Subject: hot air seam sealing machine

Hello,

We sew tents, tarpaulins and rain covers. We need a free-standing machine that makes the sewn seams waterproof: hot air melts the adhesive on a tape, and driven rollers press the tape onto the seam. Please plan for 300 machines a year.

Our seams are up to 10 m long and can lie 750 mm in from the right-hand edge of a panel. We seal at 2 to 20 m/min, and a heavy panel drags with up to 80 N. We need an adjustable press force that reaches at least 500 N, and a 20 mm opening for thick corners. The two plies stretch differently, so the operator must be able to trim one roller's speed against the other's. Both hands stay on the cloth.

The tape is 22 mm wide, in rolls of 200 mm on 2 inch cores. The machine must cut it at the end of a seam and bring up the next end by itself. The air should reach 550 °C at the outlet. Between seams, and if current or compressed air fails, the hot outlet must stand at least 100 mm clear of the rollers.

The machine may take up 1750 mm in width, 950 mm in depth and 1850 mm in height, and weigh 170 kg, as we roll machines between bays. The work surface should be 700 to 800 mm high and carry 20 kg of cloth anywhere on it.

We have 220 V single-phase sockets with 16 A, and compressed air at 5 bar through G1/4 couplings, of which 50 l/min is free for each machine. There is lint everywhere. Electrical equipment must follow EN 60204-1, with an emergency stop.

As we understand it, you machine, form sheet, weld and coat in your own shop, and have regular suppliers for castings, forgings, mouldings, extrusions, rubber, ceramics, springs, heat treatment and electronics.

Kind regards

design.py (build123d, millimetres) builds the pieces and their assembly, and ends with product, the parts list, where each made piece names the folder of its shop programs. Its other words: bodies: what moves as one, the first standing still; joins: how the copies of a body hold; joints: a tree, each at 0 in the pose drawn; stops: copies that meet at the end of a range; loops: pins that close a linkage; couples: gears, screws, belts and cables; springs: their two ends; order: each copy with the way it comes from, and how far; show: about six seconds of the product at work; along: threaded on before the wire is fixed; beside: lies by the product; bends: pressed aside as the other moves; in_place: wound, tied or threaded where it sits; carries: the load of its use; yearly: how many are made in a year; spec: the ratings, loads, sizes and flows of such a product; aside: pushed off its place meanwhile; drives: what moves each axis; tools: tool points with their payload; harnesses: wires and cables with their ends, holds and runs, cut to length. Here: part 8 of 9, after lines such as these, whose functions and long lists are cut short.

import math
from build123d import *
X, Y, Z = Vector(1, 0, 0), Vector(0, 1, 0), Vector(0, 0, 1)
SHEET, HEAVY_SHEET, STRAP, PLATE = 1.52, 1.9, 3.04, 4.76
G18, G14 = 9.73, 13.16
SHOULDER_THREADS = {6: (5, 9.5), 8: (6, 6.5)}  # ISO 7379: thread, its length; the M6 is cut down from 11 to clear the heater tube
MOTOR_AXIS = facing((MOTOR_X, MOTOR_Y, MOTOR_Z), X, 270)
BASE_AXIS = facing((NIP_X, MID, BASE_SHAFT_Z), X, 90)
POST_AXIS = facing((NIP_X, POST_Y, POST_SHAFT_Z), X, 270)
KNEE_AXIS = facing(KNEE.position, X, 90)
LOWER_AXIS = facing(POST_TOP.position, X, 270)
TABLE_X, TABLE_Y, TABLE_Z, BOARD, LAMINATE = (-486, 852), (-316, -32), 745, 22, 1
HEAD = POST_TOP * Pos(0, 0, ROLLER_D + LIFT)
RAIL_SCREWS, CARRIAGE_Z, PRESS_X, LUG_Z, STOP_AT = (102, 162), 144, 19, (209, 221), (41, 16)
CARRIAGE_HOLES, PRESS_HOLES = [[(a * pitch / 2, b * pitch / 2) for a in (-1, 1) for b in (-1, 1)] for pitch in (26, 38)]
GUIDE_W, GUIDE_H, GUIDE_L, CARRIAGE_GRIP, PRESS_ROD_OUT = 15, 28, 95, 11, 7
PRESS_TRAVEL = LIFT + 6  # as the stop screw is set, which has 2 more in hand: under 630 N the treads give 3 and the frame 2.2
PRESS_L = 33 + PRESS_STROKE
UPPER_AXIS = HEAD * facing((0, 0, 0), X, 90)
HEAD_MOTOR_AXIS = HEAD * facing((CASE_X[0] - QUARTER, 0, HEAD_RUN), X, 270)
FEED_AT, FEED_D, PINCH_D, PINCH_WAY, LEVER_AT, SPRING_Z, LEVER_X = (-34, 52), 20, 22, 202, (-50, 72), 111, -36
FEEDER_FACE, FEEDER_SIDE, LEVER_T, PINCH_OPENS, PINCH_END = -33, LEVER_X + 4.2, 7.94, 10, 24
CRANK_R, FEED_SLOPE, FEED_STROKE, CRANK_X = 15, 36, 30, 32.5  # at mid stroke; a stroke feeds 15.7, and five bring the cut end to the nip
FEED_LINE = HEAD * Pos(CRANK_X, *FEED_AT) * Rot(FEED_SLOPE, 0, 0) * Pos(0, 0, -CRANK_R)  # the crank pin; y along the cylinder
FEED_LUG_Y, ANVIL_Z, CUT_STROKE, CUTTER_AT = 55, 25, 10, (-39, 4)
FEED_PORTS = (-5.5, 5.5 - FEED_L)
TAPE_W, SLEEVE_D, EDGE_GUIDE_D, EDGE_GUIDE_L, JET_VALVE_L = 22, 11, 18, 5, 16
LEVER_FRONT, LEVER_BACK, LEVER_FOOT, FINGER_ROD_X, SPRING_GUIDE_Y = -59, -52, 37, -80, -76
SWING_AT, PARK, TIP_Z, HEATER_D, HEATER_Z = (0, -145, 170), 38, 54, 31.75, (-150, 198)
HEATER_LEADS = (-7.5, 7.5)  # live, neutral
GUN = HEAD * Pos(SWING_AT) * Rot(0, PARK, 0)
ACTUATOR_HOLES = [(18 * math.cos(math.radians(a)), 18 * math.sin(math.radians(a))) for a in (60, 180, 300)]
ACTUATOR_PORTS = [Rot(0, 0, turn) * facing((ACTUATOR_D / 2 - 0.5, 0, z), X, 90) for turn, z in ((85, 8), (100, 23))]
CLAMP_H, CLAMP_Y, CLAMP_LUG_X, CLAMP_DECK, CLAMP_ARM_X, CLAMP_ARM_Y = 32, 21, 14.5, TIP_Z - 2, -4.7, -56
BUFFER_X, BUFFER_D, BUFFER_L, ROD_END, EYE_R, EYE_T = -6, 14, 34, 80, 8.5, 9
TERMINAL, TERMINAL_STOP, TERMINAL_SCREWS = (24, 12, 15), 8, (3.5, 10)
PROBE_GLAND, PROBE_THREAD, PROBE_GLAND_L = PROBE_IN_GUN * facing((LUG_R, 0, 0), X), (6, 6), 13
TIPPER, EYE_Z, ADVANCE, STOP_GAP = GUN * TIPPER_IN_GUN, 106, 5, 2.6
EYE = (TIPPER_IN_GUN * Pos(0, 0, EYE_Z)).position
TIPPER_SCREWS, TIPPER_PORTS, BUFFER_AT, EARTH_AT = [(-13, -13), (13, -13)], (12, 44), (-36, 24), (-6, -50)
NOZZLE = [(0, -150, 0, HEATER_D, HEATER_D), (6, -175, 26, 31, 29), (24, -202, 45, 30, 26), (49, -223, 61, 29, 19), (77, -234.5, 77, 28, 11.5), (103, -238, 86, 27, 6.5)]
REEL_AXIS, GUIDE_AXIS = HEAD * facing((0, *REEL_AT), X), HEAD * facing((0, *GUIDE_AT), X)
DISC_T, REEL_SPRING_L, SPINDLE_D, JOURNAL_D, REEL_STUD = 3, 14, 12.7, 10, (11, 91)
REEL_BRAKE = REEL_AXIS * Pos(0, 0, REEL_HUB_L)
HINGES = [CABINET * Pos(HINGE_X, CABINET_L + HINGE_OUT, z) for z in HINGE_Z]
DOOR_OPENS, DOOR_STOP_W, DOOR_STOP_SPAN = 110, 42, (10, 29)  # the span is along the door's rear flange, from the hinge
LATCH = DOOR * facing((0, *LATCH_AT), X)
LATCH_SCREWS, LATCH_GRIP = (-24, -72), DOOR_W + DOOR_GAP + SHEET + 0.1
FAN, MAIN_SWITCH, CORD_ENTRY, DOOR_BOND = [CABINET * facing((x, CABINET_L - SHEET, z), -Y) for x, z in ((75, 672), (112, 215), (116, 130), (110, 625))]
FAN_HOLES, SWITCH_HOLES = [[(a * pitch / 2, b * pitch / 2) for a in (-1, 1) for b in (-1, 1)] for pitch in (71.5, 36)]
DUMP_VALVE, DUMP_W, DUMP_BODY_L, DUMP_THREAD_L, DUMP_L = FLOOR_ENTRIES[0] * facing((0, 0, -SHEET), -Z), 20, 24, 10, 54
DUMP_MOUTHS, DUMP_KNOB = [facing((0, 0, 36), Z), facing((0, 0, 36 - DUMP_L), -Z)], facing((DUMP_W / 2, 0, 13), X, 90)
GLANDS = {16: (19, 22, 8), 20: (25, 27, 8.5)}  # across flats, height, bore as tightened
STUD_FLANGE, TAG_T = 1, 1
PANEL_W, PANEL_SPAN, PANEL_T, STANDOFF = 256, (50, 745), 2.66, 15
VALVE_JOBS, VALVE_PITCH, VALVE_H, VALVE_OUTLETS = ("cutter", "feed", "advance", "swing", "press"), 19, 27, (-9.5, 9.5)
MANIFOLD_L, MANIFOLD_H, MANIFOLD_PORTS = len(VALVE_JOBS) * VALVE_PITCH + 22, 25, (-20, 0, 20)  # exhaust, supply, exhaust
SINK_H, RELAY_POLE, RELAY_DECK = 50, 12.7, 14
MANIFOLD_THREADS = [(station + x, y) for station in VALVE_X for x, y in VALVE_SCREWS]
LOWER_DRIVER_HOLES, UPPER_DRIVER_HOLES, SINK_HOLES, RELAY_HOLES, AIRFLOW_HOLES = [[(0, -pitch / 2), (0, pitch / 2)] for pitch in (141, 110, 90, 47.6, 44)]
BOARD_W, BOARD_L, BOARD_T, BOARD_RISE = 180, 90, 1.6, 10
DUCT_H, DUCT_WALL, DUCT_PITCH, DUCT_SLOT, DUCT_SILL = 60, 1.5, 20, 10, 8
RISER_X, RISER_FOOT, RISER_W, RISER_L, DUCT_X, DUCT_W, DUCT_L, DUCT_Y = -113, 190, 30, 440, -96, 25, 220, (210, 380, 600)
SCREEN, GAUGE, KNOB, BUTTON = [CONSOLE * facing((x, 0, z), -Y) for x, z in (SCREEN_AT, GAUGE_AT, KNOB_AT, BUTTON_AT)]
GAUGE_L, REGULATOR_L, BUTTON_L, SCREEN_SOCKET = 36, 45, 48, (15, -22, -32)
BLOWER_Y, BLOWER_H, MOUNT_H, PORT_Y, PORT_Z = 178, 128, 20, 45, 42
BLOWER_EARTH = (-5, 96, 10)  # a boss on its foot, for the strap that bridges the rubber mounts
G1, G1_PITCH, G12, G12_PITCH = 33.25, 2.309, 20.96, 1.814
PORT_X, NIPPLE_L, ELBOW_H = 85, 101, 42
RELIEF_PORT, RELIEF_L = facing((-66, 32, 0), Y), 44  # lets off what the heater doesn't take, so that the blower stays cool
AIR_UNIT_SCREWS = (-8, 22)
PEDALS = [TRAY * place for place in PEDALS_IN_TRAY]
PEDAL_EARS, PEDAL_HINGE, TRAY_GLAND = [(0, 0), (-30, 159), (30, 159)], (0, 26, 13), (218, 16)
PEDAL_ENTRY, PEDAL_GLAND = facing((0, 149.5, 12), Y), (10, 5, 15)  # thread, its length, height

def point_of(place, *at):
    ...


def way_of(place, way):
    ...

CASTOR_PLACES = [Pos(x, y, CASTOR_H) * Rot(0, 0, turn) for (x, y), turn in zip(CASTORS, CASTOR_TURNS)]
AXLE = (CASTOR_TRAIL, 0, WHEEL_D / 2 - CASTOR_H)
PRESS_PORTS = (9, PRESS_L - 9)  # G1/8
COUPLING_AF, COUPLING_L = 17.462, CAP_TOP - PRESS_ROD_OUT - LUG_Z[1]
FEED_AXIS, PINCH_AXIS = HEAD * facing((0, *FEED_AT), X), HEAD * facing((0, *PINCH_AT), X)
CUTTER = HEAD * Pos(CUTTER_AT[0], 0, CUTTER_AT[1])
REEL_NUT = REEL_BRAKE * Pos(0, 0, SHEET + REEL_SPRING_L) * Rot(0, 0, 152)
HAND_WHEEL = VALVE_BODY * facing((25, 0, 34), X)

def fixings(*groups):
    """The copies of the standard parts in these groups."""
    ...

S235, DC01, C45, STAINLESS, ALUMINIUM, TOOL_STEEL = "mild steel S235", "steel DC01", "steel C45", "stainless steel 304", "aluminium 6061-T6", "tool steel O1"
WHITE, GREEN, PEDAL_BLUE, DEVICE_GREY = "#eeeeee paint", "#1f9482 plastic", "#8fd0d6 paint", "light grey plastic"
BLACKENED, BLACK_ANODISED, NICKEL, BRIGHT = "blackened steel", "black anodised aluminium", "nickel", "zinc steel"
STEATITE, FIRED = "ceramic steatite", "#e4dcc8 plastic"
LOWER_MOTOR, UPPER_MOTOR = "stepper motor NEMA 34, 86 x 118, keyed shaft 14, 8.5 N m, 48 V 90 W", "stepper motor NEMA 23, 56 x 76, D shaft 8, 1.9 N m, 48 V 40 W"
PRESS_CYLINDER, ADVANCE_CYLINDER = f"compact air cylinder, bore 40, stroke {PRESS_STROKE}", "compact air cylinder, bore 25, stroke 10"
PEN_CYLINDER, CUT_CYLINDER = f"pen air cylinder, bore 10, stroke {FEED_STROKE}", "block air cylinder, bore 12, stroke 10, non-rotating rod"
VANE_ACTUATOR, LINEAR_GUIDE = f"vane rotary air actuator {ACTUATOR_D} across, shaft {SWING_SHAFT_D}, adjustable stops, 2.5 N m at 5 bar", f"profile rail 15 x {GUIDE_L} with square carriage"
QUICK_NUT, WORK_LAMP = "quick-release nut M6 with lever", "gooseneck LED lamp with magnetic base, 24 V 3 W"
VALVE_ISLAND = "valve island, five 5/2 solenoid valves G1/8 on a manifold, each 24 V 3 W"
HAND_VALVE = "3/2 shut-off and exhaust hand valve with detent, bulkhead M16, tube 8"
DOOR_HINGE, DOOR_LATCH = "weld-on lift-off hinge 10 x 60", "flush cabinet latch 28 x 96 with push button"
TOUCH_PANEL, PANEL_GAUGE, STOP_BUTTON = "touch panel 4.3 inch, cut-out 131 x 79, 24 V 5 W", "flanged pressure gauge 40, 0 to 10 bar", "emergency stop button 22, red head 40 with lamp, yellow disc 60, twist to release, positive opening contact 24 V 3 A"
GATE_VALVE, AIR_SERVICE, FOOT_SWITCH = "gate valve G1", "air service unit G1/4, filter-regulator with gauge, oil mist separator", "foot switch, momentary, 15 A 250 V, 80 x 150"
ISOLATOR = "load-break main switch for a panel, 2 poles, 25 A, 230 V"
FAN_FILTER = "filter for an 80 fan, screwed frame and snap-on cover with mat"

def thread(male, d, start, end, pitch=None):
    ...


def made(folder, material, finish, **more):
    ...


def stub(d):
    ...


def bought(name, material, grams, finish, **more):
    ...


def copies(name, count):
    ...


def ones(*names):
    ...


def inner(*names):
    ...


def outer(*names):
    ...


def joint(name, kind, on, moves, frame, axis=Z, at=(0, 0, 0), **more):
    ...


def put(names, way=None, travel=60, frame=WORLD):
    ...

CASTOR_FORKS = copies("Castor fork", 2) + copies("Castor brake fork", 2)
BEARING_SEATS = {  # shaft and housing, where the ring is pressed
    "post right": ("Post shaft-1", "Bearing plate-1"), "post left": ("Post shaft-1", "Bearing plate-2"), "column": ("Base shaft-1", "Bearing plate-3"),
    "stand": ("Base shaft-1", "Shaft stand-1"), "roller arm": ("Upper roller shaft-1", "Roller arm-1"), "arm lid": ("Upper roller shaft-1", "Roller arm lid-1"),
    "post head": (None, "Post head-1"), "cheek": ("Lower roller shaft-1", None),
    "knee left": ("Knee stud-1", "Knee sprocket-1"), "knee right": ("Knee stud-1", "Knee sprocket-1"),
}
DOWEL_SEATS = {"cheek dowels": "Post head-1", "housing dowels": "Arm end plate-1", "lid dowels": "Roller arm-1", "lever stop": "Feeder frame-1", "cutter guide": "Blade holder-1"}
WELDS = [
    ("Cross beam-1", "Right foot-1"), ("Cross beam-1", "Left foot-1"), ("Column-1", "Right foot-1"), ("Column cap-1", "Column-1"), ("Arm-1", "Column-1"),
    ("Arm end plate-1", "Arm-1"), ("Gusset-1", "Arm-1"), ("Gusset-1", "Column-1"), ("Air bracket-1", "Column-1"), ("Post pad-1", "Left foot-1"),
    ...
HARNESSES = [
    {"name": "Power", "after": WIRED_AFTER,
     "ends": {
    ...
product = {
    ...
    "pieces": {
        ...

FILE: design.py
        "Base shaft": made("base_shaft", C45, "steel"),

        "Post shaft": made("post_shaft", C45, "steel"),
        "Lower roller shaft": made("lower_roller_shaft", C45, "steel"),
        "Upper roller shaft": made("upper_roller_shaft", C45, "steel"),
        "Roller washer": made("roller_washer", STAINLESS, "stainless steel"),
        "Shaft end washer": made("shaft_end_washer", STAINLESS, "stainless steel"),
        "Shaft stand": made("shaft_stand", S235, BLACKENED),
        "Motor bracket": made("motor_bracket", S235, "zinc steel"),
        "Lower motor": bought(LOWER_MOTOR, "laminated steel", 3700, "black paint"),
        "Lower motor shaft": bought(LOWER_MOTOR, "steel", 60, "steel"),
        "Upper motor": bought(UPPER_MOTOR, "laminated steel", 1040, "black paint"),
        "Upper motor shaft": bought(UPPER_MOTOR, "steel", 15, "steel"),
        "Motor chain": bought("roller chain 04C, 48 pitches with connecting link, first stage", "steel", 42, "steel"),
        "Cross chain": bought("roller chain 04C, 48 pitches with connecting link", "steel", 42, "steel"),
        "Post chain": bought("roller chain 04C, 192 pitches with connecting link", "steel", 170, "steel"),
        "Neck chain": bought("roller chain 04C, 60 pitches with connecting link", "steel", 53, "steel"),
        "Head chain": bought("roller chain 04C, 74 pitches with connecting link", "steel", 65, "steel"),
        "Shaft cover": made("shaft_cover", DC01, WHITE),
        "Shaft cover end": made("shaft_cover_end", DC01, WHITE),
        "Shaft cover stop": made("shaft_cover_stop", DC01, WHITE),
        "Chain hood": made("chain_hood", DC01, WHITE),
        "Motor cover": made("motor_cover", DC01, WHITE),
        "Motor cover end": made("motor_cover_end", DC01, WHITE),
        "Motor cover floor": made("motor_cover_floor", DC01, WHITE),
        "Blind grommet": bought("blind grommet for a 16 hole", "rubber", 1, "black rubber"),
        "Table board": made("table_board", "plywood", "#2b2014 paint"),
        "Table laminate": made("table_laminate", "phenolic laminate", "#fbfbf6 plastic"),
        "Table rail": made("table_rail", S235, WHITE),
        "Table end rail": made("table_end_rail", S235, WHITE),
        "Left table bracket": made("left_table_bracket", S235, WHITE),
        "Left bracket web": made("left_bracket_web", S235, WHITE),
        "Right table bracket": made("right_table_bracket", S235, WHITE),
        "Right bracket web": made("right_bracket_web", S235, WHITE),
        "Ramp": made("ramp", STAINLESS, "chrome"),
        "Ramp stay": made("ramp_stay", STAINLESS, "stainless steel"),
        "Head housing": made("head_housing", ALUMINIUM, WHITE),
        "Head cap": made("head_cap", ALUMINIUM, "#d4d5d9 paint"),
        "Press cylinder": bought(PRESS_CYLINDER, "aluminium", 400, "aluminium", threads=[thread(False, 6, (x, y, PRESS_L), (x, y, PRESS_L - 12)) for x, y in PRESS_HOLES] + [thread(False, G18, (0, -26, z), (0, -19, z)) for z in PRESS_PORTS]),
        "Press rod": bought(PRESS_CYLINDER, "stainless steel", 52, "stainless steel", threads=[thread(False, 8, (0, 0, PRESS_L + PRESS_ROD_OUT), (0, 0, PRESS_L + PRESS_ROD_OUT - 14))]),
        "Press throttle": bought("flow control elbow G1/8, tube 6", "brass and PBT", 22, "black plastic", threads=[stub(G18)]),
        "Rod coupling": made("rod_coupling", "brass C360", "brass", threads=[thread(True, 8, (0, 0, 0), (0, 0, -11)), thread(True, 8, (0, 0, COUPLING_L), (0, 0, COUPLING_L + 11))]),
        "Guide rail": bought(LINEAR_GUIDE, "steel", 128, "steel"),
        "Guide carriage": bought(LINEAR_GUIDE, "steel", 180, "steel", threads=[thread(False, 4, (-28, y, z), (-22, y, z)) for y, z in CARRIAGE_HOLES]),
        "Press slide": made("press_slide", ALUMINIUM, BLACK_ANODISED, threads=[thread(False, 8, (PRESS_X, 0, LUG_Z[1]), (PRESS_X, 0, LUG_Z[0])), thread(False, 6, (*STOP_AT, LUG_Z[1]), (*STOP_AT, LUG_Z[0]))]),
        "Roller arm": made("roller_arm", ALUMINIUM, WHITE),
        "Roller arm lid": made("roller_arm_lid", ALUMINIUM, WHITE),
        "Upper motor plate": made("upper_motor_plate", ALUMINIUM, WHITE),
        "Feeder frame": made("feeder_frame", S235, NICKEL),
        "Feeder cheek": made("feeder_cheek", S235, NICKEL),
        "Feeder lug": made("feeder_lug", S235, NICKEL),
        "Feed shaft": made("feed_shaft", TOOL_STEEL, "steel"),
        "Feed bush": bought("wrapped bush 6 x 8 x 4, PTFE lined", "bronze", 1, "brass"),
        "Feed shaft clip": {"bought": "DIN6799 5"},
        "Feed clutch": bought("one-way needle clutch with two roller bearings, HFL0615, 6 x 10 x 15", "steel", 4, "steel"),
        "Feed backstop": bought("one-way needle clutch with two roller bearings, HFL0822, 8 x 12 x 22", "steel", 7, "steel"),
        "Feed roller core": made("feed_roller_core", TOOL_STEEL, "steel"),
        "Feed roller tread": made("feed_roller_tread", "silicone", GREEN),
        "Feed crank": made("feed_crank", C45, BLACKENED),
        "Feed cylinder": bought(PEN_CYLINDER, "stainless steel", 28, "stainless steel", threads=[thread(True, 8, (0, 0, 0), (0, 0, 8), 1)] + [thread(False, 5, (-6.5, 0, z), (-1.5, 0, z)) for z in FEED_PORTS]),
        "Feed rod": bought(PEN_CYLINDER, "stainless steel", 6, "stainless steel", threads=[thread(True, 4, (0, 0, 26), (0, 0, 36))]),
        "Reed switch": bought("cylinder reed switch, two wires, 24 V 40 mA, with clamp screw", "PA6", 1, "black plastic"),
        "Feed clevis": made("feed_clevis", ALUMINIUM, "aluminium"),
        "Clevis pin": {"bought": "ISO2338 4x12"},
        "Pinch lever": made("pinch_lever", STAINLESS, "stainless steel"),
        "Pinch pin": made("pinch_pin", C45, BLACKENED),
        "Pinch roller": made("pinch_roller", "acetal (POM)", "#f3f0e8 plastic"),
        "Pinch spacer": made("pinch_spacer", "brass C360", "brass"),
        "Pinch collar": made("pinch_collar", STAINLESS, "stainless steel"),
        "Lever bush": made("lever_bush", "phosphor bronze", "bronze"),
        "Pinch spring": made("pinch_spring", "spring steel", "steel"),
        "Spring guide": bought("socket screw M5 x 50, threaded to the head", "steel", 8, BRIGHT, threads=[thread(True, 5, (0, 0, 0), (0, 0, -50))]),
        "Lever sleeve": made("lever_sleeve", STAINLESS, "stainless steel"),
        "Lever spacer": made("lever_spacer", STAINLESS, "stainless steel"),
        "Tape jet pipe": made("tape_jet_pipe", "copper", "copper"),
        "Jet valve": bought("needle valve M5, male and female", "brass", 12, NICKEL, threads=[stub(5), thread(False, 5, (0, 0, JET_VALVE_L), (0, 0, JET_VALVE_L - 5))]),
        "Edge guide": made("edge_guide", STAINLESS, "stainless steel"),
        "Fixed blade": made("fixed_blade", TOOL_STEEL, "steel"),
        "Moving blade": made("moving_blade", "spring steel", "steel", flexible=True),
        "Blade holder": made("blade_holder", S235, NICKEL),
        "Cutter cylinder": bought(CUT_CYLINDER, "aluminium", 38, "aluminium"),
        "Cutter rod": bought(CUT_CYLINDER, "stainless steel", 6, "stainless steel", threads=[thread(False, 3, (0, -64, 0), (0, -56, 0))]),
        "Reach slide": made("reach_slide", ALUMINIUM, BLACK_ANODISED),
        "Height slide": made("height_slide", ALUMINIUM, BLACK_ANODISED),
        "Jack plate": made("jack_plate", "phosphor bronze", "bronze"),
        "Swing actuator": bought(VANE_ACTUATOR, "aluminium", 330, "black paint", threads=[thread(False, 5, (x, y, 0), (x, y, 10)) for x, y in ACTUATOR_HOLES] + [thread(False, 5, port.position, point_of(port, 0, 0, -6)) for port in ACTUATOR_PORTS]),
        "Swing shaft": bought(VANE_ACTUATOR, "steel", 22, "steel"),
        "Swing key": bought("parallel key DIN 6885 A 3 x 3 x 10", "steel", 0.7, "steel"),
        "Swing yoke": made("swing_yoke", ALUMINIUM, "aluminium"),
        "Heater clamp": made("heater_clamp", ALUMINIUM, "aluminium", threads=[thread(False, d, (*at, CLAMP_DECK), (*at, TIP_Z - CLAMP_H / 2)) for d, at in ((4, EARTH_AT), (5, (BUFFER_X, BUFFER_AT[0])))]),
        "Heater tube": made("heater_tube", STAINLESS, "#f1f1ee paint"),
        "Heater inlet": made("heater_inlet", STAINLESS, "stainless steel"),
        "Nozzle": made("nozzle", STAINLESS, "stainless steel"),
        "Heater wrap": bought("woven glass-fibre band 25 x 1.5, wound on the tube", "glass-fibre fabric", 35, "#f0ede2 fabric"),
        "Thermocouple": bought("thermocouple type K, sheath 1 x 175, 800 C", "stainless steel", 2, "stainless steel"),
        "Thermocouple gland": bought("compression fitting M6 for a 1 mm sheath, stainless ferrule, 800 C", "stainless steel", 6, "stainless steel", threads=[thread(True, PROBE_THREAD[0], (0, 0, 0), (0, 0, -PROBE_THREAD[1]))]),
        "Nozzle screw": bought("cone point set screw ISO 4027 M4 x 8, A4, with anti-seize paste", "stainless steel", 0.5, "stainless steel", threads=[thread(True, 4, (0, 0, 0), (0, 0, -6.5))]),
        "Nozzle wrap": bought("woven glass-fibre band 25 x 1.5, wound on the nozzle", "glass-fibre fabric", 25, "#ebe5d2 fabric"),
        "Heater liner": made("heater_liner", "mica sheet", "#b9ad94 plastic"),
        "Element core": made("element_core", "ceramic C410", FIRED),
        "Heating coil": made("heating_coil", "kanthal FeCrAl", "steel", flexible=True),
        "Element block": made("element_block", "ceramic Al2O3", FIRED),
        "Element seal": {"bought": "ORING 25x2", "material": "rubber FKM", "finish": "black rubber"},
        "Element spacer": made("element_spacer", STEATITE, FIRED),
        "Element bead": made("element_bead", STEATITE, FIRED),
        "Element tie rod": made("element_tie_rod", "stainless steel 310", "stainless steel"),
        "Neutral lead": made("neutral_lead", "nickel alloy 200", NICKEL),
        "Live lead": made("live_lead", "nickel alloy 200", NICKEL),
        "Thermal fuse": bought("thermal fuse, axial, 240 C, 250 V 20 A", "brass and ceramic", 3, NICKEL),
        "Butt splice": bought("bare nickel butt splice 1.5 mm2, 650 C", "nickel", 1, NICKEL),
        "Heater cap": made("heater_cap", "phenolic laminate", "black plastic"),
        "Cord clamp": made("cord_clamp", "phenolic laminate", "black plastic"),
        "Heater terminals": bought("steatite screw terminal block, 2 poles, 2.5 mm2, 250 V 16 A, 350 C", "ceramic and brass", 11, FIRED,
                                   threads=[thread(False, 3, (x, -TERMINAL[1] / 2, TERMINAL_SCREWS[0]), (x, 0, TERMINAL_SCREWS[0])) for x in HEATER_LEADS]),
        "Heater stud": bought("stainless weld stud M5 x 12", "stainless steel", 2, "stainless steel", threads=[thread(True, 5, (0, 0, STUD_FLANGE), (0, 0, 12))]),
        "Advance bracket": made("advance_bracket", STAINLESS, "stainless steel"),
        "Advance stop": made("advance_stop", C45, BLACKENED),
        "Advance cylinder": bought(ADVANCE_CYLINDER, "aluminium", 190, "aluminium", threads=[thread(False, 5, (x, y, 0), (x, y, 12)) for x, y in TIPPER_SCREWS] + [thread(False, 5, (0, -19.75, z), (0, -12.75, z)) for z in TIPPER_PORTS]),
        "Advance rod": bought(ADVANCE_CYLINDER, "stainless steel", 30, "stainless steel", threads=[thread(False, 6, (0, 0, 80), (0, 0, 68))]),
        "Rod eye": made("rod_eye", STAINLESS, "stainless steel"),
        "Throttle": bought("flow control elbow M5, tube 4", "brass and PBT", 9, "black plastic", threads=[thread(True, 5, (0, 0, 0), (0, 0, -4))]),
        "Heat guard": made("heat_guard", STAINLESS, "#6c6d75 paint"),
        "Waste air pipe": made("waste_air_pipe", STAINLESS, "#f4f4f4 paint"),
        "Waste pipe stay": made("waste_pipe_stay", STAINLESS, "#f4f4f4 paint"),
        "Guard post": made("guard_post", STAINLESS, "stainless steel"),
        "Pipe guard": made("pipe_guard", STAINLESS, "stainless steel"),
        "Reel arm": made("reel_arm", STAINLESS, "stainless steel"),
        "Reel spindle": made("reel_spindle", STAINLESS, "steel"),
        "Reel stud": bought("stud DIN 976 M6 x 80", "stainless steel", 15, "steel", threads=[thread(True, 6, (0, 0, REEL_STUD[0]), (0, 0, REEL_STUD[1]))]),
        "Reel hub": made("reel_hub", "acrylic", "clear"),
        "Reel disc": made("reel_disc", "acrylic", "clear"),
        "Reel brake washer": made("reel_brake_washer", STAINLESS, "stainless steel"),
        "Reel spring": made("reel_spring", "spring steel", "steel"),
        "Reel nut": bought(QUICK_NUT, "steel", 22, "chrome", threads=[thread(False, 6, (0, 0, 0), (0, 0, 8))]),
        "Reel nut lever": bought(QUICK_NUT, "PA6", 3, "black plastic"),
        "Tape guide rod": made("tape_guide_rod", STAINLESS, "steel"),
        "Tape guide collar": made("tape_guide_collar", ALUMINIUM, "aluminium"),
        "Tape bar": made("tape_bar", STAINLESS, "stainless steel"),
        "Lamp magnet": {"bought": "MAGNET 30x5"},
        "Lamp base": bought(WORK_LAMP, "ABS", 22, "#e6e6e4 plastic"),
        "Lamp neck": bought(WORK_LAMP, "steel", 60, "chrome"),
        "Lamp head": bought(WORK_LAMP, "ABS", 55, "#f3f2ec plastic"),
        "Cabinet front": made("cabinet_front", DC01, WHITE),
        "Cabinet back": made("cabinet_back", DC01, WHITE),
        "Cabinet top": made("cabinet_top", DC01, WHITE),
        "Cabinet floor": made("cabinet_floor", DC01, WHITE),
        "Cabinet door": made("cabinet_door", DC01, WHITE),
        "Door stop": made("door_stop", S235, WHITE),
        "Hinge pin half": bought(DOOR_HINGE, "steel", 25, WHITE),
        "Hinge socket half": bought(DOOR_HINGE, "steel", 20, WHITE),
        "Latch case": bought(DOOR_LATCH, "zinc", 95, "chrome", threads=[thread(False, 4, (0, y, 0), (0, y, 4.8)) for y in LATCH_SCREWS]),
        "Latch button": bought(DOOR_LATCH, "ABS", 2, "#d8281c plastic"),
        "Latch handle": bought(DOOR_LATCH, "zinc", 35, "chrome", threads=[thread(False, 5, (0, 0, -LATCH_GRIP), (0, 0, 10 - LATCH_GRIP))]),
        "Latch cam": made("latch_cam", S235, "zinc steel"),
        "Mounting plate": made("mounting_plate", "galvanised steel DX51D", "zinc steel"),
        "Valve manifold": bought(VALVE_ISLAND, "aluminium", 300, "aluminium", threads=[thread(False, G14, (side * MANIFOLD_L / 2, y, MANIFOLD_H / 2), (side * (MANIFOLD_L / 2 - 12), y, MANIFOLD_H / 2))
                                                                                       for side, ports in ((-1, MANIFOLD_PORTS), (1, [0])) for y in ports]
                                 + [thread(False, 3, (x, y, MANIFOLD_H), (x, y, MANIFOLD_H - 5.6)) for x, y in MANIFOLD_THREADS]),
        "Solenoid valve": bought(VALVE_ISLAND, "aluminium and copper", 120, "aluminium", threads=[thread(False, G18, (0, y, VALVE_H), (0, y, VALVE_H - 8)) for y in VALVE_OUTLETS]),
        "Device rail": bought("top-hat rail 35 x 7.5, 222 long", "steel", 75, "zinc steel"),
        "Short rail": bought("top-hat rail 35 x 7.5, 102 long", "steel", 34, "zinc steel"),
        "Rail end clamp": bought("screw end clamp for a 35 rail", "PA6", 10, DEVICE_GREY),
        "Circuit breaker": bought("miniature circuit breaker, live and neutral, C13, 230 V", "PA6-GF30 V0", 115, DEVICE_GREY),
        "Blower breaker": bought("motor circuit breaker, live and neutral, K3, 230 V", "PA6-GF30 V0", 115, DEVICE_GREY),
        "Contactor": bought("contactor, 4 poles, 25 A, coil 24 V DC 5.4 W", "PA6-GF30 V0", 370, DEVICE_GREY),
        "Control supply": bought("power supply for a 35 rail, 220 V to 24 V, 60 W", "PC", 330, DEVICE_GREY),
        "Blower relay": bought("relay on a rail socket, 2 poles, 8 A, coil 24 V", "PA6", 65, DEVICE_GREY),
        "Drive relay": bought("relay on a rail socket, 2 poles, 8 A, 80 A inrush, coil 24 V", "PA6", 65, DEVICE_GREY),
        "Earth terminals": bought("four earth terminals for a 35 rail, 4 mm2", "PA6 and copper", 80, "#9cc23a plastic"),
        "Neutral terminals": bought("three blue terminals for a 35 rail, 4 mm2, bridged", "PA6 and copper", 33, "#2f6fd0 plastic"),
        "Live terminals": bought("three grey terminals for a 35 rail, 4 mm2, bridged", "PA6 and copper", 33, DEVICE_GREY),
        "Lower driver": bought("stepper driver 24 to 80 V, 7.2 A, 151 x 97 x 48", "aluminium and ABS", 620, "black paint"),
        "Upper driver": bought("stepper driver 20 to 50 V, 4.2 A, 118 x 75 x 34", "aluminium and ABS", 280, "black paint"),
        "Relay heat sink": bought("heat sink for a solid state relay, 2 K/W", "aluminium", 230, "aluminium", threads=[thread(False, 4, (x, y, SINK_H), (x, y, SINK_H - 8)) for x, y in RELAY_HOLES]),
        "Heater relay": bought("solid state relay 25 A, 220 V, control 24 V", "PBT-GF30", 100, "black plastic"),
        "Motor supply": bought("power supply for a 35 rail, 220 V to 48 V, 240 W", "aluminium", 1000, "aluminium"),
        "Airflow switch": bought("differential air pressure switch, closes at 2 mbar, 24 V 1 A, for two 4 tubes", "PBT-GF30", 30, "black plastic"),
        "Pressure switch": bought("compressed air pressure switch G1/4, opens under 3 bar, 24 V 2 A", "brass and PBT", 35, "brass", threads=[stub(G14)]),
        "Check valve": bought("sandwich non-return valve for the supply of one 5/2 valve", "aluminium", 24, "aluminium"),
        "Dump valve": bought(HAND_VALVE, "brass and PBT", 32, "black plastic", threads=[thread(True, 16, (0, 0, 0), (0, 0, -DUMP_THREAD_L), 1.5)]),
        "Dump valve knob": bought(HAND_VALVE, "acetal (POM)", 3, "#b01226 plastic"),
        "Control board": made("control_board", "FR4", "#1c6b3c plastic"),
        "Riser duct": bought(f"slotted wiring duct {RISER_W} x {DUCT_H}, {RISER_L} long", "PVC", 85, DEVICE_GREY),
        "Riser lid": bought(f"wiring duct lid {RISER_W}, {RISER_L} long", "PVC", 38, DEVICE_GREY),
        "Cross duct": bought(f"slotted wiring duct {DUCT_W} x {DUCT_H}, {DUCT_L} long", "PVC", 42, DEVICE_GREY),
        "Duct lid": bought(f"wiring duct lid {DUCT_W}, {DUCT_L} long", "PVC", 17, DEVICE_GREY),
        "Cabinet fan": bought("axial fan 80 x 25 with closed corners, 24 V 2.4 W, 64 m3/h", "PBT-GF30", 80, "black plastic"),
        "Fan filter frame": bought(FAN_FILTER, "ABS", 8, "black plastic"),
        "Fan filter cover": bought(FAN_FILTER, "ABS and polyester", 14, "black plastic"),
        "Louvre mat": bought("polyester filter mat 62 x 380 x 4, with hook tape", "polyester", 6, "#f0ede2 fabric"),
        "Main switch": bought(ISOLATOR, "PA6-GF30 V0", 95, DEVICE_GREY, threads=[thread(False, 4, (x, y, 0), (x, y, 8)) for x, y in SWITCH_HOLES]),
        "Main switch shaft": bought(ISOLATOR, "steel", 9, BRIGHT),
        "Main switch plate": bought("front plate 48 x 48, yellow", "PC", 12, "#e8c51c plastic"),
        "Main switch handle": bought("rotary handle for a square shaft, red, takes a padlock", "PA6", 12, "#c8201c plastic"),
        "Door switch": bought("magnetic door interlock switch, normally open, 24 V 1 A", "ABS", 8, "black plastic"),
        "Door magnet": bought("cased actuating magnet 32 x 12 x 12, self-adhesive", "ABS and ferrite", 12, "black plastic"),
        "Tie base": bought("self-adhesive cable tie base 28 x 28", "PA6", 2, "white plastic"),
        "Hose reducer": made("hose_reducer", "PA12", "black plastic"),
        "Hose cuff": bought("end cuff for a spiral hose, 16 bore", "rubber EPDM", 4, "#6a6c72 plastic"),
        "Cuff clip": bought("single-ear hose clip 22", "stainless steel", 3, "stainless steel"),
        "Standoff": bought("hexagon standoff M5 x 15, tapped through", "steel", 5, "zinc steel", threads=[thread(False, 5, (0, 0, 0), (0, 0, STANDOFF))]),
        "Pedal socket": bought("circular panel socket 20, 4 pins", "zinc", 22, "chrome", threads=[thread(True, 19.8, (0, 0, 0), (0, 0, -10), 1), thread(True, 20, (0, 0, 3), (0, 0, 11), 1)]),
        "Pedal plug": bought("circular plug 20, 4 pins", "zinc", 30, "chrome", threads=[thread(False, 20, (0, 0, 4), (0, 0, 11), 1)]),
        "Socket nut": bought("panel nut for socket 20", "brass", 4, "chrome", threads=[thread(False, 19.8, (0, 0, 0), (0, 0, 3), 1)]),
        "Console case": made("console_case", DC01, WHITE),
        "Console panel": made("console_panel", DC01, WHITE),
        "Console back": made("console_back", DC01, WHITE),
        "Console pad": made("console_pad", "rubber NBR", "black rubber"),
        "Touch screen": bought(TOUCH_PANEL, "ABS", 250, "#33363f plastic"),
        "Screen glass": bought(TOUCH_PANEL, "glass", 30, "#161b26 plastic"),
        "Screen clip": bought("spring clip for a touch panel", "steel", 8, "zinc steel"),
        "Pressure gauge": bought(PANEL_GAUGE, "steel", 85, "chrome", threads=[thread(False, 5, (0, 0, -GAUGE_L), (0, 0, 6 - GAUGE_L))]),
        "Gauge dial": bought(PANEL_GAUGE, "aluminium", 3, "white paint"),
        "Gauge hand": bought(PANEL_GAUGE, "aluminium", 0.2, "black paint"),
        "Gauge window": bought(PANEL_GAUGE, "PC", 2, "clear"),
        "Pressure regulator": bought("panel air regulator G1/4 with back-flow valve, 0.1 to 5 bar", "zinc and acetal", 190, "black plastic", threads=[thread(True, 30, (0, 0, -SHEET), (0, 0, 10), 1.5), thread(False, 5, (0, 0, -REGULATOR_L), (0, 0, 6 - REGULATOR_L))]
                                     + [thread(False, G14, (21 * side, 0, -28), (9 * side, 0, -28)) for side in (-1, 1)]),
        "Regulator nut": bought("panel nut M30 x 1.5", "acetal", 6, "black plastic", threads=[thread(False, 30, (0, 0, 0), (0, 0, 8), 1.5)]),
        "Stop button body": bought(STOP_BUTTON, "PA6", 48, "#e8c51c plastic", threads=[thread(True, 22, (0, 0, 0), (0, 0, -14), 1)]),
        "Stop button": bought(STOP_BUTTON, "PC", 10, "#c8201c plastic"),
        "Button nut": bought("panel nut M22 x 1", "PA6", 3, "black plastic", threads=[thread(False, 22, (0, 0, 0), (0, 0, 6), 1)]),
        "Blower mount": bought("rubber mount 25 x 20, M8 stud and M8 socket", "steel and rubber", 30, "black rubber", threads=[thread(True, 8, (0, 0, 0), (0, 0, -12)), thread(False, 8, (0, 0, MOUNT_H), (0, 0, MOUNT_H - 9))]),
        "Blower": bought("side channel blower 0.4 kW, 220 V, 70 m3/h, 130 mbar, G1", "aluminium and steel", 10500, "#c9c39a paint", threads=[thread(False, 5, BLOWER_EARTH, (*BLOWER_EARTH[:2], 0))]
                         + [thread(False, G1, (PORT_X, y, PORT_Z), (PORT_X - 18, y, PORT_Z), G1_PITCH) for y in (-PORT_Y, PORT_Y)]),
        "Inlet filter": bought("inlet filter G1, 66 across", "steel", 160, "black paint", threads=[thread(True, G1, (0, 0, 0), (0, 0, -15), G1_PITCH)]),
        "Outlet elbow": bought("galvanised elbow G1 with two nipples and a G1/2 branch", "steel", 420, "zinc steel", threads=[thread(True, G1, (-NIPPLE_L, 0, 0), (-NIPPLE_L - 15, 0, 0), G1_PITCH), thread(True, G1, (0, 0, ELBOW_H), (0, 0, ELBOW_H + 12), G1_PITCH),
                                        thread(False, G12, RELIEF_PORT.position, point_of(RELIEF_PORT, 0, 0, -13), G12_PITCH)]),
        "Relief valve": bought("blower relief valve G1/2, set to 100 mbar", "aluminium", 70, "aluminium", threads=[thread(True, G12, (0, 0, 0), (0, 0, -12), G12_PITCH)]),
        "Gate valve": bought(GATE_VALVE, "brass", 360, "brass", threads=[thread(False, G1, (0, 0, 0), (0, 0, 13), G1_PITCH), thread(False, G1, (0, 0, 54), (0, 0, 41), G1_PITCH)]),
        "Valve wheel": bought(GATE_VALVE, "steel", 35, "#b01226 paint"),
        "Hose tail": bought("hose tail G1 for hose 25", "brass", 70, "chrome", threads=[thread(True, G1, (0, 0, 0), (0, 0, -12), G1_PITCH)]),
        "Blower hose": bought("corrugated hose 25 bore", "rubber EPDM", 40, "black rubber"),
        "Hose clip": bought("worm-drive hose clip 25 to 40", "stainless steel", 15, "stainless steel"),
        "Air service unit": bought(AIR_SERVICE, "aluminium, zinc and pc", 520, "#c9b27c paint", threads=[thread(False, 5, (0, 0, z), (10, 0, z)) for z in AIR_UNIT_SCREWS] + [thread(False, G14, (33, -22, 0), (33, -10, 0)), thread(False, G14, (33, 80, 0), (33, 68, 0))]),
        "Air unit knob": bought(AIR_SERVICE, "acetal", 45, "black plastic"),
        "Air unit gauge": bought(AIR_SERVICE, "steel", 50, "black paint"),
        "Air gauge bezel": bought(AIR_SERVICE, "steel and glass", 12, "chrome"),
        "Air coupling": bought("quick coupling G1/4 male", "steel", 70, "chrome", threads=[thread(True, G14, (0, 0, 0), (0, 0, -10))]),
        "Pedal tray": made("pedal_tray", DC01, WHITE),
        "Tray foot": bought("push-in rubber foot 14 x 3", "rubber", 1, "#b9b9b9 plastic"),
        "Tray gland": {"bought": "GLAND M12", "finish": "black plastic"},
        "Gland nut": bought("lock nut M12 x 1.5 for a gland", "PA6", 1, "black plastic", threads=[thread(False, 12, (0, 0, 0), (0, 0, 5), 1.5)]),
        "Pedal base": bought(FOOT_SWITCH, "aluminium", 260, PEDAL_BLUE, threads=[thread(False, PEDAL_GLAND[0], PEDAL_ENTRY.position, point_of(PEDAL_ENTRY, 0, 0, -PEDAL_GLAND[1] - 2), 1)]),
        "Pedal gland": bought("cable gland M10 x 1, for cables of 4 to 6", "brass", 8, NICKEL, threads=[thread(True, PEDAL_GLAND[0], (0, 0, 0), (0, 0, -PEDAL_GLAND[1]), 1)]),
        "Pedal pin": bought(FOOT_SWITCH, "steel", 11, BRIGHT),
        "Pedal treadle": bought(FOOT_SWITCH, "aluminium", 170, PEDAL_BLUE),
        "Bearing 6001 inner ring": {"bought": "BEARING 6001"},
        "Bearing 6001 outer ring": {"bought": "BEARING 6001"},
        "Bearing 6801 inner ring": {"bought": "BEARING 6801"},
        "Bearing 6801 outer ring": {"bought": "BEARING 6801"},
        "Cap screw M3x8": {"bought": "ISO4762 M3x8", "finish": BRIGHT},
        "Cap screw M3x16": {"bought": "ISO4762 M3x16", "finish": BRIGHT},
        "Cap screw M3x25": {"bought": "ISO4762 M3x25", "finish": BRIGHT},
        "Cap screw M3x30": {"bought": "ISO4762 M3x30", "finish": BRIGHT},
        "Cap screw M3x40": {"bought": "ISO4762 M3x40", "finish": BRIGHT},
        "Cap screw M4x8": {"bought": "ISO4762 M4x8", "finish": BRIGHT},
        "Cap screw M4x10": {"bought": "ISO4762 M4x10", "finish": BRIGHT},
        "Cap screw M4x12": {"bought": "ISO4762 M4x12", "finish": BRIGHT},
        "Cap screw M4x16": {"bought": "ISO4762 M4x16", "finish": BRIGHT},
        "Cap screw M4x30": {"bought": "ISO4762 M4x30", "finish": BRIGHT},
        "Cap screw M4x35": {"bought": "ISO4762 M4x35", "finish": BRIGHT},
        "Cap screw M5x10": {"bought": "ISO4762 M5x10", "finish": BRIGHT},
        "Cap screw M5x12": {"bought": "ISO4762 M5x12", "finish": BRIGHT},
        "Cap screw M5x16": {"bought": "ISO4762 M5x16", "finish": BRIGHT},
        "Cap screw M5x25": {"bought": "ISO4762 M5x25", "finish": BRIGHT},
        "Cap screw M6x12": {"bought": "ISO4762 M6x12", "finish": BRIGHT},
        "Cap screw M6x16": {"bought": "ISO4762 M6x16", "finish": BRIGHT},
        "Cap screw M6x20": {"bought": "ISO4762 M6x20", "finish": BRIGHT},
        "Cap screw M6x30": {"bought": "ISO4762 M6x30", "finish": BRIGHT},
        "Cap screw M6x80": {"bought": "ISO4762 M6x80", "finish": BRIGHT},
        "Cap screw M8x12": {"bought": "ISO4762 M8x12", "finish": BRIGHT},
        "Cap screw M8x30": {"bought": "ISO4762 M8x30", "finish": BRIGHT},
        "Countersunk screw M3x10": {"bought": "ISO10642 M3x10", "finish": BRIGHT},
        "Countersunk screw M6x30": {"bought": "ISO10642 M6x30", "finish": BRIGHT},
        "Countersunk screw M6x35": {"bought": "ISO10642 M6x35", "finish": BRIGHT},
        "Dowel 3x10": {"bought": "ISO2338 3x10"},
        "Dowel 4x12": {"bought": "ISO2338 4x12"},
        "Dowel 4x20": {"bought": "ISO2338 4x20"},
        "Dowel 4x35": {"bought": "ISO2338 4x35"},
        "Dowel 5x16": {"bought": "ISO2338 5x16"},
        "Bore circlip 28": bought("bore circlip DIN 472 28 x 1.2, groove 29.4 x 1.3", "spring steel", 1.8, BLACKENED, flexible=True),
        "Shaft circlip 12": bought("shaft circlip DIN 471 12 x 1, groove 11.5 x 1.1", "spring steel", 0.5, BLACKENED, flexible=True),
        "Hex screw M5x12": {"bought": "ISO4017 M5x12"},
        "Key 4x4x12": bought("parallel key DIN 6885 A 4 x 4 x 12", "steel", 1.4, "steel"),
        "Key 4x4x36": bought("parallel key DIN 6885 A 4 x 4 x 36", "steel", 4.3, "steel"),
        "Lock nut M5": {"bought": "ISO7040 M5", "finish": BRIGHT},
        "Lock nut M6": {"bought": "ISO7040 M6", "finish": BRIGHT},
        "Nut M3": {"bought": "ISO4032 M3", "material": "stainless steel", "finish": "stainless steel"},
        "Nut M4": {"bought": "ISO4032 M4", "finish": BRIGHT},
        "Nut M5": {"bought": "ISO4032 M5", "finish": BRIGHT},
        "Thin nut M5": {"bought": "ISO4035 M5", "finish": BRIGHT},
        "Nut M6": {"bought": "ISO4032 M6", "finish": BRIGHT},
        "Pan screw M3x5": {"bought": "ISO7045 M3x5", "finish": BRIGHT},
        "Pan screw M3x6": {"bought": "ISO7045 M3x6", "finish": BRIGHT},
        "Pan screw M3x10": {"bought": "ISO7045 M3x10", "finish": BRIGHT},
        "Pan screw M4x5": {"bought": "ISO7045 M4x5", "finish": BRIGHT},
        "Pan screw M4x6": {"bought": "ISO7045 M4x6", "finish": BRIGHT},
        "Pan screw M4x8": {"bought": "ISO7045 M4x8", "finish": BRIGHT},
        "Pan screw M5x8": {"bought": "ISO7045 M5x8", "finish": BRIGHT},
        "Set screw M3x3": {"bought": "ISO4026 M3x3"},
        "Set screw M3x4": {"bought": "ISO4026 M3x4", "finish": BRIGHT},
        "Set screw M4x4": {"bought": "ISO4026 M4x4", "finish": BRIGHT},
        "Set screw M4x8": {"bought": "ISO4026 M4x8", "finish": BRIGHT},
        "Set screw M6x20": {"bought": "ISO4026 M6x20", "finish": BRIGHT},
        "Shoulder screw 6": bought("shoulder screw 6 x 10, M5 x 9.5", "steel", 6, "stainless steel", threads=[thread(True, 5, (0, 0, -10), (0, 0, -10 - SHOULDER_THREADS[6][1]))]),
        "Shoulder screw 8": bought("shoulder screw 8 x 10, M6, thread cut down to 6.5", "steel", 10, "stainless steel", threads=[thread(True, 6, (0, 0, -10), (0, 0, -10 - SHOULDER_THREADS[8][1]))]),
        "Thumb screw": bought("knurled thumb screw M5 x 22", "steel", 12, BLACKENED, threads=[thread(True, 5, (0, 0, 0), (0, 0, -22))]),
        "Washer M6": {"bought": "ISO7089 M6", "finish": BRIGHT},
        "Washer M8": {"bought": "ISO7089 M8", "finish": BRIGHT},
        "Shim ring 12": bought("shim ring DIN 988 12 x 18 x 1", "steel", 1.1, "steel"),
        "Wood insert": bought("screw-in wood insert M6 x 13", "zinc", 4, "zinc steel", threads=[thread(False, 6, (0, 0, 0), (0, 0, -13)), thread(True, 10, (0, 0, 0), (0, 0, -13), -2.5)]),
        "Board standoff": bought("hexagon standoff M3 x 10 with a stud of 6", "brass", 2, "brass", threads=[thread(True, 3, (0, 0, 0), (0, 0, -6)), thread(False, 3, (0, 0, BOARD_RISE), (0, 0, BOARD_RISE - 7))]),
        "Weld stud": bought("weld stud ISO 13918 PT M5 x 12", "steel", 2, "copper", threads=[thread(True, 5, (0, 0, STUD_FLANGE), (0, 0, 12))]),
        **{f"Gland M{d}": bought(f"nylon cable gland M{d} x 1.5", "PA6", d / 2, "black plastic", threads=[thread(True, d, (0, 0, 0), (0, 0, -8), 1.5)]) for d in GLANDS},
        **{f"Gland nut M{d}": bought(f"lock nut M{d} x 1.5 for a gland", "PA6", 1.5, "black plastic", threads=[thread(False, d, (0, 0, 0), (0, 0, 5), 1.5)]) for d in GLANDS},
        **{f"Valve fitting {tube}": bought(f"straight push-in fitting G1/8, tube {tube}", "brass", 14, NICKEL, threads=[stub(G18)]) for tube in (4, 6)},
        "Tube elbow 4": bought("swivelling push-in elbow M5, tube 4", "brass and PBT", 5, "black plastic", threads=[stub(5)]),
        **{f"Tube elbow {tube}": bought(f"swivelling push-in elbow G1/4, tube {tube}", "brass and PBT", 18, "black plastic", threads=[stub(G14)]) for tube in (6, 8)},
        "Tube tee": bought("swivelling push-in tee M5, tube 4", "brass and PBT", 7, "black plastic", threads=[stub(5)]),
        "Silencer": bought("sintered silencer G1/4", "bronze", 14, "brass", threads=[stub(G14)]),
    },
    "bodies": {
        "frame": ["Right foot-1"],
        **{f"castor fork {k}": [fork] for k, fork in enumerate(CASTOR_FORKS, 1)},
        **{f"castor wheel {k}": [f"Castor wheel-{k}", f"Castor tyre-{k}"] for k in (1, 2, 3, 4)},
        "lower rotor": ones("Lower motor shaft", "Lower motor sprocket") + fixings("lower pinion"),
        "base shaft": ["Base shaft-1", "Sprocket-1", "Sprocket-2", *fixings("motor end hub", "motor end key", "cross end hub", "cross end key", "stand shaft clip"), *inner("column", "stand")],
        "post shaft": ["Post shaft-1", "Sprocket-3", "Sprocket-4", *fixings("post outer hub", "post outer key", "post inner hub", "post inner key", "post left shaft clip", "post end shaft clip"), *inner("post left", "post right")],
        "knee": ["Knee sprocket-1", *outer("knee left", "knee right")],
        "lower roller": ones("Lower roller shaft", "Roller core", "Roller tread", "Roller sprocket", "Shaft end washer") + fixings("lower core key", "lower shaft end") + inner("post head", "cheek"),
        "slide": ones("Press slide", "Guide carriage", "Press rod", "Rod coupling", "Roller arm", "Roller arm lid", "Upper motor", "Head chain", "Feeder frame", "Feeder cheek",
                      "Feeder lug", "Feed cylinder", "Lever sleeve", "Lever spacer", "Spring guide", "Pinch spring", "Tape jet pipe", "Fixed blade", "Cutter cylinder", "Upper motor plate", "Lever bush")
        + ones("Feed backstop", "Jet valve") + copies("Feed bush", 2) + copies("Edge guide", 2)
        + outer("roller arm", "arm lid") + fixings("roller arm bore clip", "lid dowels", "motor plate", "lever stop", "feed elbows", "jet tee", "edge guides")
        + fixings("carriage", "nip stop", "nip stop nut", "roller arm", "arm lid", "upper motor", "feeder", "feeder cheek", "lever pivot", "lever nut", "spring nut", "fixed blade", "cutter"),
        "upper rotor": ones("Upper motor shaft", "Upper motor sprocket") + fixings("upper pinion"),
        "upper roller": ["Upper roller shaft-1", "Roller core-2", "Roller tread-2", "Sprocket-5", "Roller washer-1",
                         *fixings("upper roller hub", "upper roller key", "upper core key", "upper roller", "roller shim"), *inner("roller arm", "arm lid")],
        "feed shaft": ones("Feed shaft", "Feed shaft clip", "Feed crank") + fixings("feed crank"),
        "feed roller": ones("Feed clutch", "Feed roller core", "Feed roller tread"),
        "feed rod": ones("Feed rod", "Feed clevis", "Clevis pin"),
        "pinch lever": ones("Pinch lever", "Pinch pin", "Pinch spacer", "Pinch collar") + fixings("pinch collar"),
        "pinch roller": ["Pinch roller-1"],
        "blade": ones("Cutter rod", "Blade holder", "Moving blade") + fixings("moving blade", "blade holder", "cutter guide"),
        "yoke": ones("Swing yoke", "Swing shaft", "Swing key", "Advance bracket", "Advance stop", "Advance cylinder", "Heat guard") + copies("Throttle", 2)
        + fixings("yoke", "advance bracket", "advance stop", "advance cylinder"),
        "advance rod": ones("Advance rod", "Rod eye"),
        "heater": ones("Heater tube", "Heater clamp", "Heater inlet", "Nozzle", "Heater wrap", "Nozzle wrap", "Nozzle screw", "Thermocouple", "Thermocouple gland", "Heater cap", "Cord clamp", "Heater terminals", "Heater stud", "Heater liner")
        + ones("Element core", "Heating coil", "Element block", "Element seal", "Element spacer", "Element bead", "Element tie rod", "Neutral lead", "Thermal fuse")
        + copies("Live lead", 2) + copies("Butt splice", 2) + fixings("element foot", "element head", "element lock nut", "element terminals", "cord clamp", "heater stud nut")
        + ["Hose cuff-2", "Cuff clip-2"]
        + fixings("left trunnion", "right trunnion", "rod eye", "heater clamp", "heater earth", "earth nut", "nozzle stop", "nozzle stop nut", "heater cap front", "heater cap rear"),
        "reel": copies("Reel hub", 2) + copies("Reel disc", 2),
        "door": ones("Cabinet door", "Latch case", "Latch button", "Door magnet") + copies("Hinge socket half", 2) + fixings("latch", "door stud", "door stud nut"),
        "main switch": ones("Main switch shaft", "Main switch handle"),
        "latch": ones("Latch handle", "Latch cam") + fixings("latch cam"),
        "stop button": ["Stop button-1"],
        "valve wheel": ["Valve wheel-1"],
        "dump knob": ["Dump valve knob-1"],
        "left treadle": ["Pedal treadle-1"],
        "right treadle": ["Pedal treadle-2"],
    },
    "joins": [
        *[[a, b, "weld"] for a, b in WELDS],
        *[[ring, seat, "press"] for name, seats in BEARING_SEATS.items() for ring, seat in zip(inner(name) + outer(name), seats) if seat],
        *[[f"Roller tread-{k}", f"Roller core-{k}", "overmould"] for k in (1, 2)],
        ["Feed roller tread-1", "Feed roller core-1", "overmould"],
        ["Feed clutch-1", "Feed roller core-1", "press"],
        ["Clevis pin-1", "Feed clevis-1", "press"],
        ["Pinch pin-1", "Pinch lever-1", "press"],
        *[[dowel, seat, "press"] for name, seat in DOWEL_SEATS.items() for dowel in fixings(name)],
        *[[bush, seat, "press"] for bush, seat in zip(["Feed backstop-1", *copies("Feed bush", 2)], ones("Feeder frame", "Feeder frame", "Feeder cheek"))],
        *[[edging, tube, "snap"] for edging, tube in zip(copies("Way edging", 3), ones("Arm", "Column", "Column"))],
        *[[grommet, "Column-1", "snap"] for grommet in copies("Column grommet", 2)],
        ["Spring guide-1", "Feeder frame-1", "glue"],  # screwed in with thread locker
        ["Tape bar-1", "Head cap-1", "glue"],  # retaining compound
        ["Reel stud-1", "Reel spindle-1", "glue"],  # screwed in with thread locker
        ["Tape jet pipe-1", "Feeder frame-1", "glue"],
        ["Screen glass-1", "Touch screen-1", "glue"],
        ["Gauge hand-1", "Gauge dial-1", "press"],
        ["Gauge dial-1", "Pressure gauge-1", "press"],
        ["Gauge window-1", "Pressure gauge-1", "press"],
        ["Table laminate-1", "Table board-1", "glue"],
        ["Heater clamp-1", "Heater tube-1", "clamp"],
        ["Thermocouple gland-1", "Thermocouple-1", "crimp"],  # its nut swages the ferrule onto the sheath
        ["Swing yoke-1", "Swing shaft-1", "clamp"],
        *[[lead, "Heating coil-1", "weld"] for lead in ones("Live lead", "Neutral lead")],  # resistance welds
        *[[f"Butt splice-{k}", wire, "crimp"] for k in (1, 2) for wire in (f"Live lead-{k}", "Thermal fuse-1")],
        [*fixings("element foot"), "Element tie rod-1", "weld"],  # tacked, as the rod outgrows the ceramic when hot
        ["Heater wrap-1", "Heater tube-1", "tie"],
        ["Nozzle wrap-1", "Nozzle-1", "tie"],
        *[[f"Reel disc-{k}", f"Reel hub-{k}", "glue"] for k in (1, 2)],
        ["Lamp magnet-1", "Lamp base-1", "glue"],
        ["Lamp magnet-1", "Arm-1", "magnet"],
        *[[clip, "Touch screen-1", "clamp"] for clip in copies("Screen clip", 2)],
        *[[clamp, rail, "clamp"] for clamp, rail in zip(copies("Rail end clamp", 4), ones("Device rail", "Device rail", "Short rail", "Short rail"))],
        *[[lid, duct, "snap"] for lid, duct in zip(["Riser lid-1", *copies("Duct lid", 3)], ["Riser duct-1", *copies("Cross duct", 3)])],
        *[[base, wall, "glue"] for base, wall in zip(copies("Tie base", 6), ones("Cabinet front", "Cabinet front", "Column", "Column", "Console panel", "Console panel"))],
        *[[f"Hose cuff-{k}", spigot, "press"] for k, spigot in enumerate(ones("Hose reducer", "Heater inlet"), 1)],  # cuffs and hoses are pushed on by hand, and held by their clips

        *[[f"Cuff clip-{k}", f"Hose cuff-{k}", "clamp"] for k in (1, 2)],
        ["Main switch handle-1", "Main switch shaft-1", "press"],
        ["Door magnet-1", "Cabinet door-1", "glue"],
        ["Louvre mat-1", "Cabinet front-1", "glue"],  # hook tape, so that it comes off for washing
        ["Fan filter cover-1", "Fan filter frame-1", "snap"],
        ["Reed switch-1", "Press cylinder-1", "clamp"],
        ["Blower hose-1", "Hose reducer-1", "press"],
        *[[f"Blind grommet-{k}", f"Motor cover end-{k}", "snap"] for k in (1, 2)],
        *[[clip, "Blower hose-1", "clamp"] for clip in copies("Hose clip", 2)],
        ["Blower hose-1", "Hose tail-1", "press"],
        *[[foot, "Pedal tray-1", "snap"] for foot in copies("Tray foot", 4)],
    ],
    "joints": [
        joint("lower roller", "hinge", "frame", "lower roller", LOWER_AXIS),
        joint("knee", "hinge", "frame", "knee", KNEE_AXIS),
        joint("post shaft", "hinge", "frame", "post shaft", POST_AXIS),
        joint("base shaft", "hinge", "frame", "base shaft", BASE_AXIS),
        joint("lower motor", "hinge", "frame", "lower rotor", MOTOR_AXIS),
        joint("press", "slide", "frame", "slide", HEAD, -Z, (PRESS_X, 0, CARRIAGE_Z), range=[0, PRESS_TRAVEL]),
        joint("upper roller", "hinge", "slide", "upper roller", UPPER_AXIS),
        joint("upper motor", "hinge", "slide", "upper rotor", HEAD_MOTOR_AXIS),
        joint("tape feed", "slide", "slide", "feed rod", FEED_LINE, Y, (0, FEED_LUG_Y, 0), range=[-FEED_STROKE / 2, FEED_STROKE / 2]),
        joint("feed shaft", "hinge", "slide", "feed shaft", FEED_AXIS),
        joint("feed overrun", "hinge", "feed shaft", "feed roller", FEED_AXIS),  # the clutch slips one way only, while the crank goes back
        joint("pinch lever", "hinge", "slide", "pinch lever", HEAD, -X, (LEVER_X, *LEVER_AT), range=[0, PINCH_OPENS]),
        joint("pinch roller", "hinge", "pinch lever", "pinch roller", PINCH_AXIS),
        joint("cutter", "slide", "slide", "blade", CUTTER, Y, (0, -50, 0), range=[0, CUT_STROKE]),
        joint("nozzle swing", "hinge", "frame", "yoke", GUN, -Y, (0, 45, 0), range=[0, PARK]),  # between the stops inside the actuator
        joint("nozzle advance", "slide", "yoke", "advance rod", TIPPER, -Z, (0, 0, 50), range=[0, ADVANCE], after={"nozzle swing": PARK}),
        joint("heater tip", "hinge", "yoke", "heater", GUN, X, (0, 0, TIP_Z)),
        joint("reel", "hinge", "frame", "reel", REEL_AXIS, holds_by=["Reel brake washer-1", "Reel hub-2"]),
        joint("door", "hinge", "frame", "door", HINGES[0], range=[0, DOOR_OPENS], after={"latch": 90}, holds_by="hand", lifts_off=True),
        joint("latch", "hinge", "door", "latch", LATCH, range=[0, 90], holds_by=["Latch handle-1", "Latch case-1"]),
        joint("stop button", "slide", "frame", "stop button", BUTTON, -Z, range=[0, 3]),
        joint("main switch", "hinge", "frame", "main switch", MAIN_SWITCH, -Z, range=[0, 90], holds_by=["Main switch shaft-1", "Main switch-1"]),
        joint("air valve", "hinge", "frame", "valve wheel", HAND_WHEEL, holds_by=["Valve wheel-1", "Gate valve-1"]),
        joint("dump valve", "hinge", "frame", "dump knob", DUMP_VALVE * DUMP_KNOB, range=[0, 90], holds_by=["Dump valve knob-1", "Dump valve-1"]),
        *[joint(f"{side} pedal", "hinge", "frame", f"{side} treadle", place, -X, PEDAL_HINGE, range=[0, 4.5], holds_by=[f"Pedal treadle-{k}", f"Pedal base-{k}"])
          for k, (side, place) in enumerate(zip(("left", "right"), PEDALS), 1)],
        *[joint(f"castor swivel {k}", "hinge", "frame", f"castor fork {k}", place) for k, place in enumerate(CASTOR_PLACES, 1)],
        *[joint(f"castor wheel {k}", "hinge", f"castor fork {k}", f"castor wheel {k}", place, Y, AXLE) for k, place in enumerate(CASTOR_PLACES, 1)],
    ],
    "stops": [
        {"joint": "press", "at": PRESS_TRAVEL, "between": [*fixings("nip stop"), "Head housing-1"]},
        {"joint": "press", "at": 0, "between": ["Press rod-1", "Press cylinder-1"]},
        {"joint": "nozzle advance", "at": ADVANCE, "between": [*fixings("nozzle stop"), "Advance stop-1"]},
        {"joint": "door", "at": DOOR_OPENS, "between": ["Cabinet door-1", "Door stop-1"]},
        {"joint": "tape feed", "at": FEED_STROKE / 2, "between": ["Feed rod-1", "Feed cylinder-1"]},
        {"joint": "cutter", "at": CUT_STROKE, "between": ["Cutter rod-1", "Cutter cylinder-1"]},
        {"joint": "pinch lever", "at": 0, "between": ["Pinch roller-1", "Feed roller tread-1"]},
        {"joint": "pinch lever", "at": PINCH_OPENS, "between": ["Pinch lever-1", *fixings("lever stop")]},
    ],
    "loops": [
        {"between": ["feed shaft", "feed rod"], "type": "slot", "at": FEED_LINE.position, "axis": X, "along": way_of(FEED_LINE, Z)},
        {"between": ["advance rod", "heater"], "type": "slot", "at": point_of(GUN, EYE), "axis": way_of(GUN, X), "along": way_of(TIPPER, Y)},
    ],
    "couples": [
        {"follows": "knee", "drive": "lower roller", "between": ["Knee sprocket-1", "Roller sprocket-1"], "belt": "Neck chain-1"},
        {"follows": "post shaft", "drive": "knee", "between": ["Sprocket-4", "Knee sprocket-1"], "belt": "Post chain-1"},
        {"follows": "base shaft", "drive": "post shaft", "between": ["Sprocket-2", "Sprocket-3"], "belt": "Cross chain-1"},
        {"follows": "lower motor", "drive": "base shaft", "between": ["Lower motor sprocket-1", "Sprocket-1"], "belt": "Motor chain-1"},
        {"follows": "upper motor", "drive": "upper roller", "between": ["Upper motor sprocket-1", "Sprocket-5"], "belt": "Head chain-1"},
    ],
    "bends": [["Moving blade-1", "Fixed blade-1"]],
    "springs": [
        {"copy": "Pinch spring-1", "from": ["slide", point_of(HEAD, LEVER_X, FEEDER_FACE, SPRING_Z)], "to": ["pinch lever", point_of(HEAD, LEVER_X, LEVER_BACK, SPRING_Z)]},
        {"copy": "Reel spring-1", "from": ["frame", point_of(REEL_BRAKE, 0, 0, SHEET)], "to": ["frame", REEL_NUT.position]},
    ],
    # Steppers at about half their holding torque; cylinders at 3.5 bar (rated) and 5 bar (peak).
    # Without current the valves raise the slide and park the nozzle. As the supply falls under 3 bar, the heater is cut and the nozzle parked.
    # The dump valve under the cabinet vents press, cutter, feed and advance; the slide then sinks through its throttle and rests on the work with 39 N.
    # Only the air that holds the gun against its parked stop stays in, behind the check valve; the swing valve's hand override lets it off.
    "drives": [
        {"joint": "lower roller", "by": ones("Lower motor", "Lower motor shaft"), "rated": 3.5, "peak": 6, "speed": 735, "brake": False},
        {"joint": "upper roller", "by": ones("Upper motor", "Upper motor shaft"), "rated": 0.9, "peak": 1.5, "speed": 735, "brake": False},
        {"joint": "press", "by": ones("Press cylinder", "Press rod"), "rated": 440, "peak": 628, "speed": 100, "brake": False},
        {"joint": "nozzle swing", "by": ones("Swing actuator", "Swing shaft"), "rated": 1.75, "peak": 2.5, "speed": 65, "brake": False},
        {"joint": "nozzle advance", "by": ones("Advance cylinder", "Advance rod"), "rated": 144, "peak": 206, "speed": 50, "brake": False},
        {"joint": "tape feed", "by": ones("Feed cylinder", "Feed rod"), "rated": 23, "peak": 33, "speed": 150, "brake": False},
        {"joint": "cutter", "by": ones("Cutter cylinder", "Cutter rod"), "rated": 30, "peak": 42, "speed": 200, "brake": False},
    ],
    "tools": [
        {"on": "Table laminate-1", "at": [300, -170, TABLE_Z], "payload_kg": 20},
        {"on": "Nozzle-1", "at": point_of(GUN, 0, *NOZZLE[-1][:2]), "payload_kg": 0},
        {"on": "Roller tread-2", "at": HEAD.position, "payload_kg": 0},
    ],
    "carries": [{"on": ["Table board-1"], "newtons": 200}],
    "harnesses": HARNESSES,
    "beside": ["Pedal tray-1"],
    "order": [
        put("Right foot-1"), put(copies("Foot diaphragm", 2), Y, 400), put("Cross beam-1", -X), put("Left foot-1", -X), put(copies("Foot nose", 4), Z, 80), put(copies("Castor boss", 4), -Z), put("Post pad-1", Z),
        put("Column-1", Z), put("Column cap-1", Z), put("Arm-1", -X), put("Arm end plate-1", -X), put("Gusset-1", -Y), put("Air bracket-1", X),
        *[put([f"Castor head-{k}", fork, f"Castor wheel-{k}", f"Castor tyre-{k}"], -Z, 30) for k, fork in enumerate(CASTOR_FORKS, 1)],
        {"put": copies("Way edging", 3), "in_place": "threaded"},  # the strip is pushed on round the edge
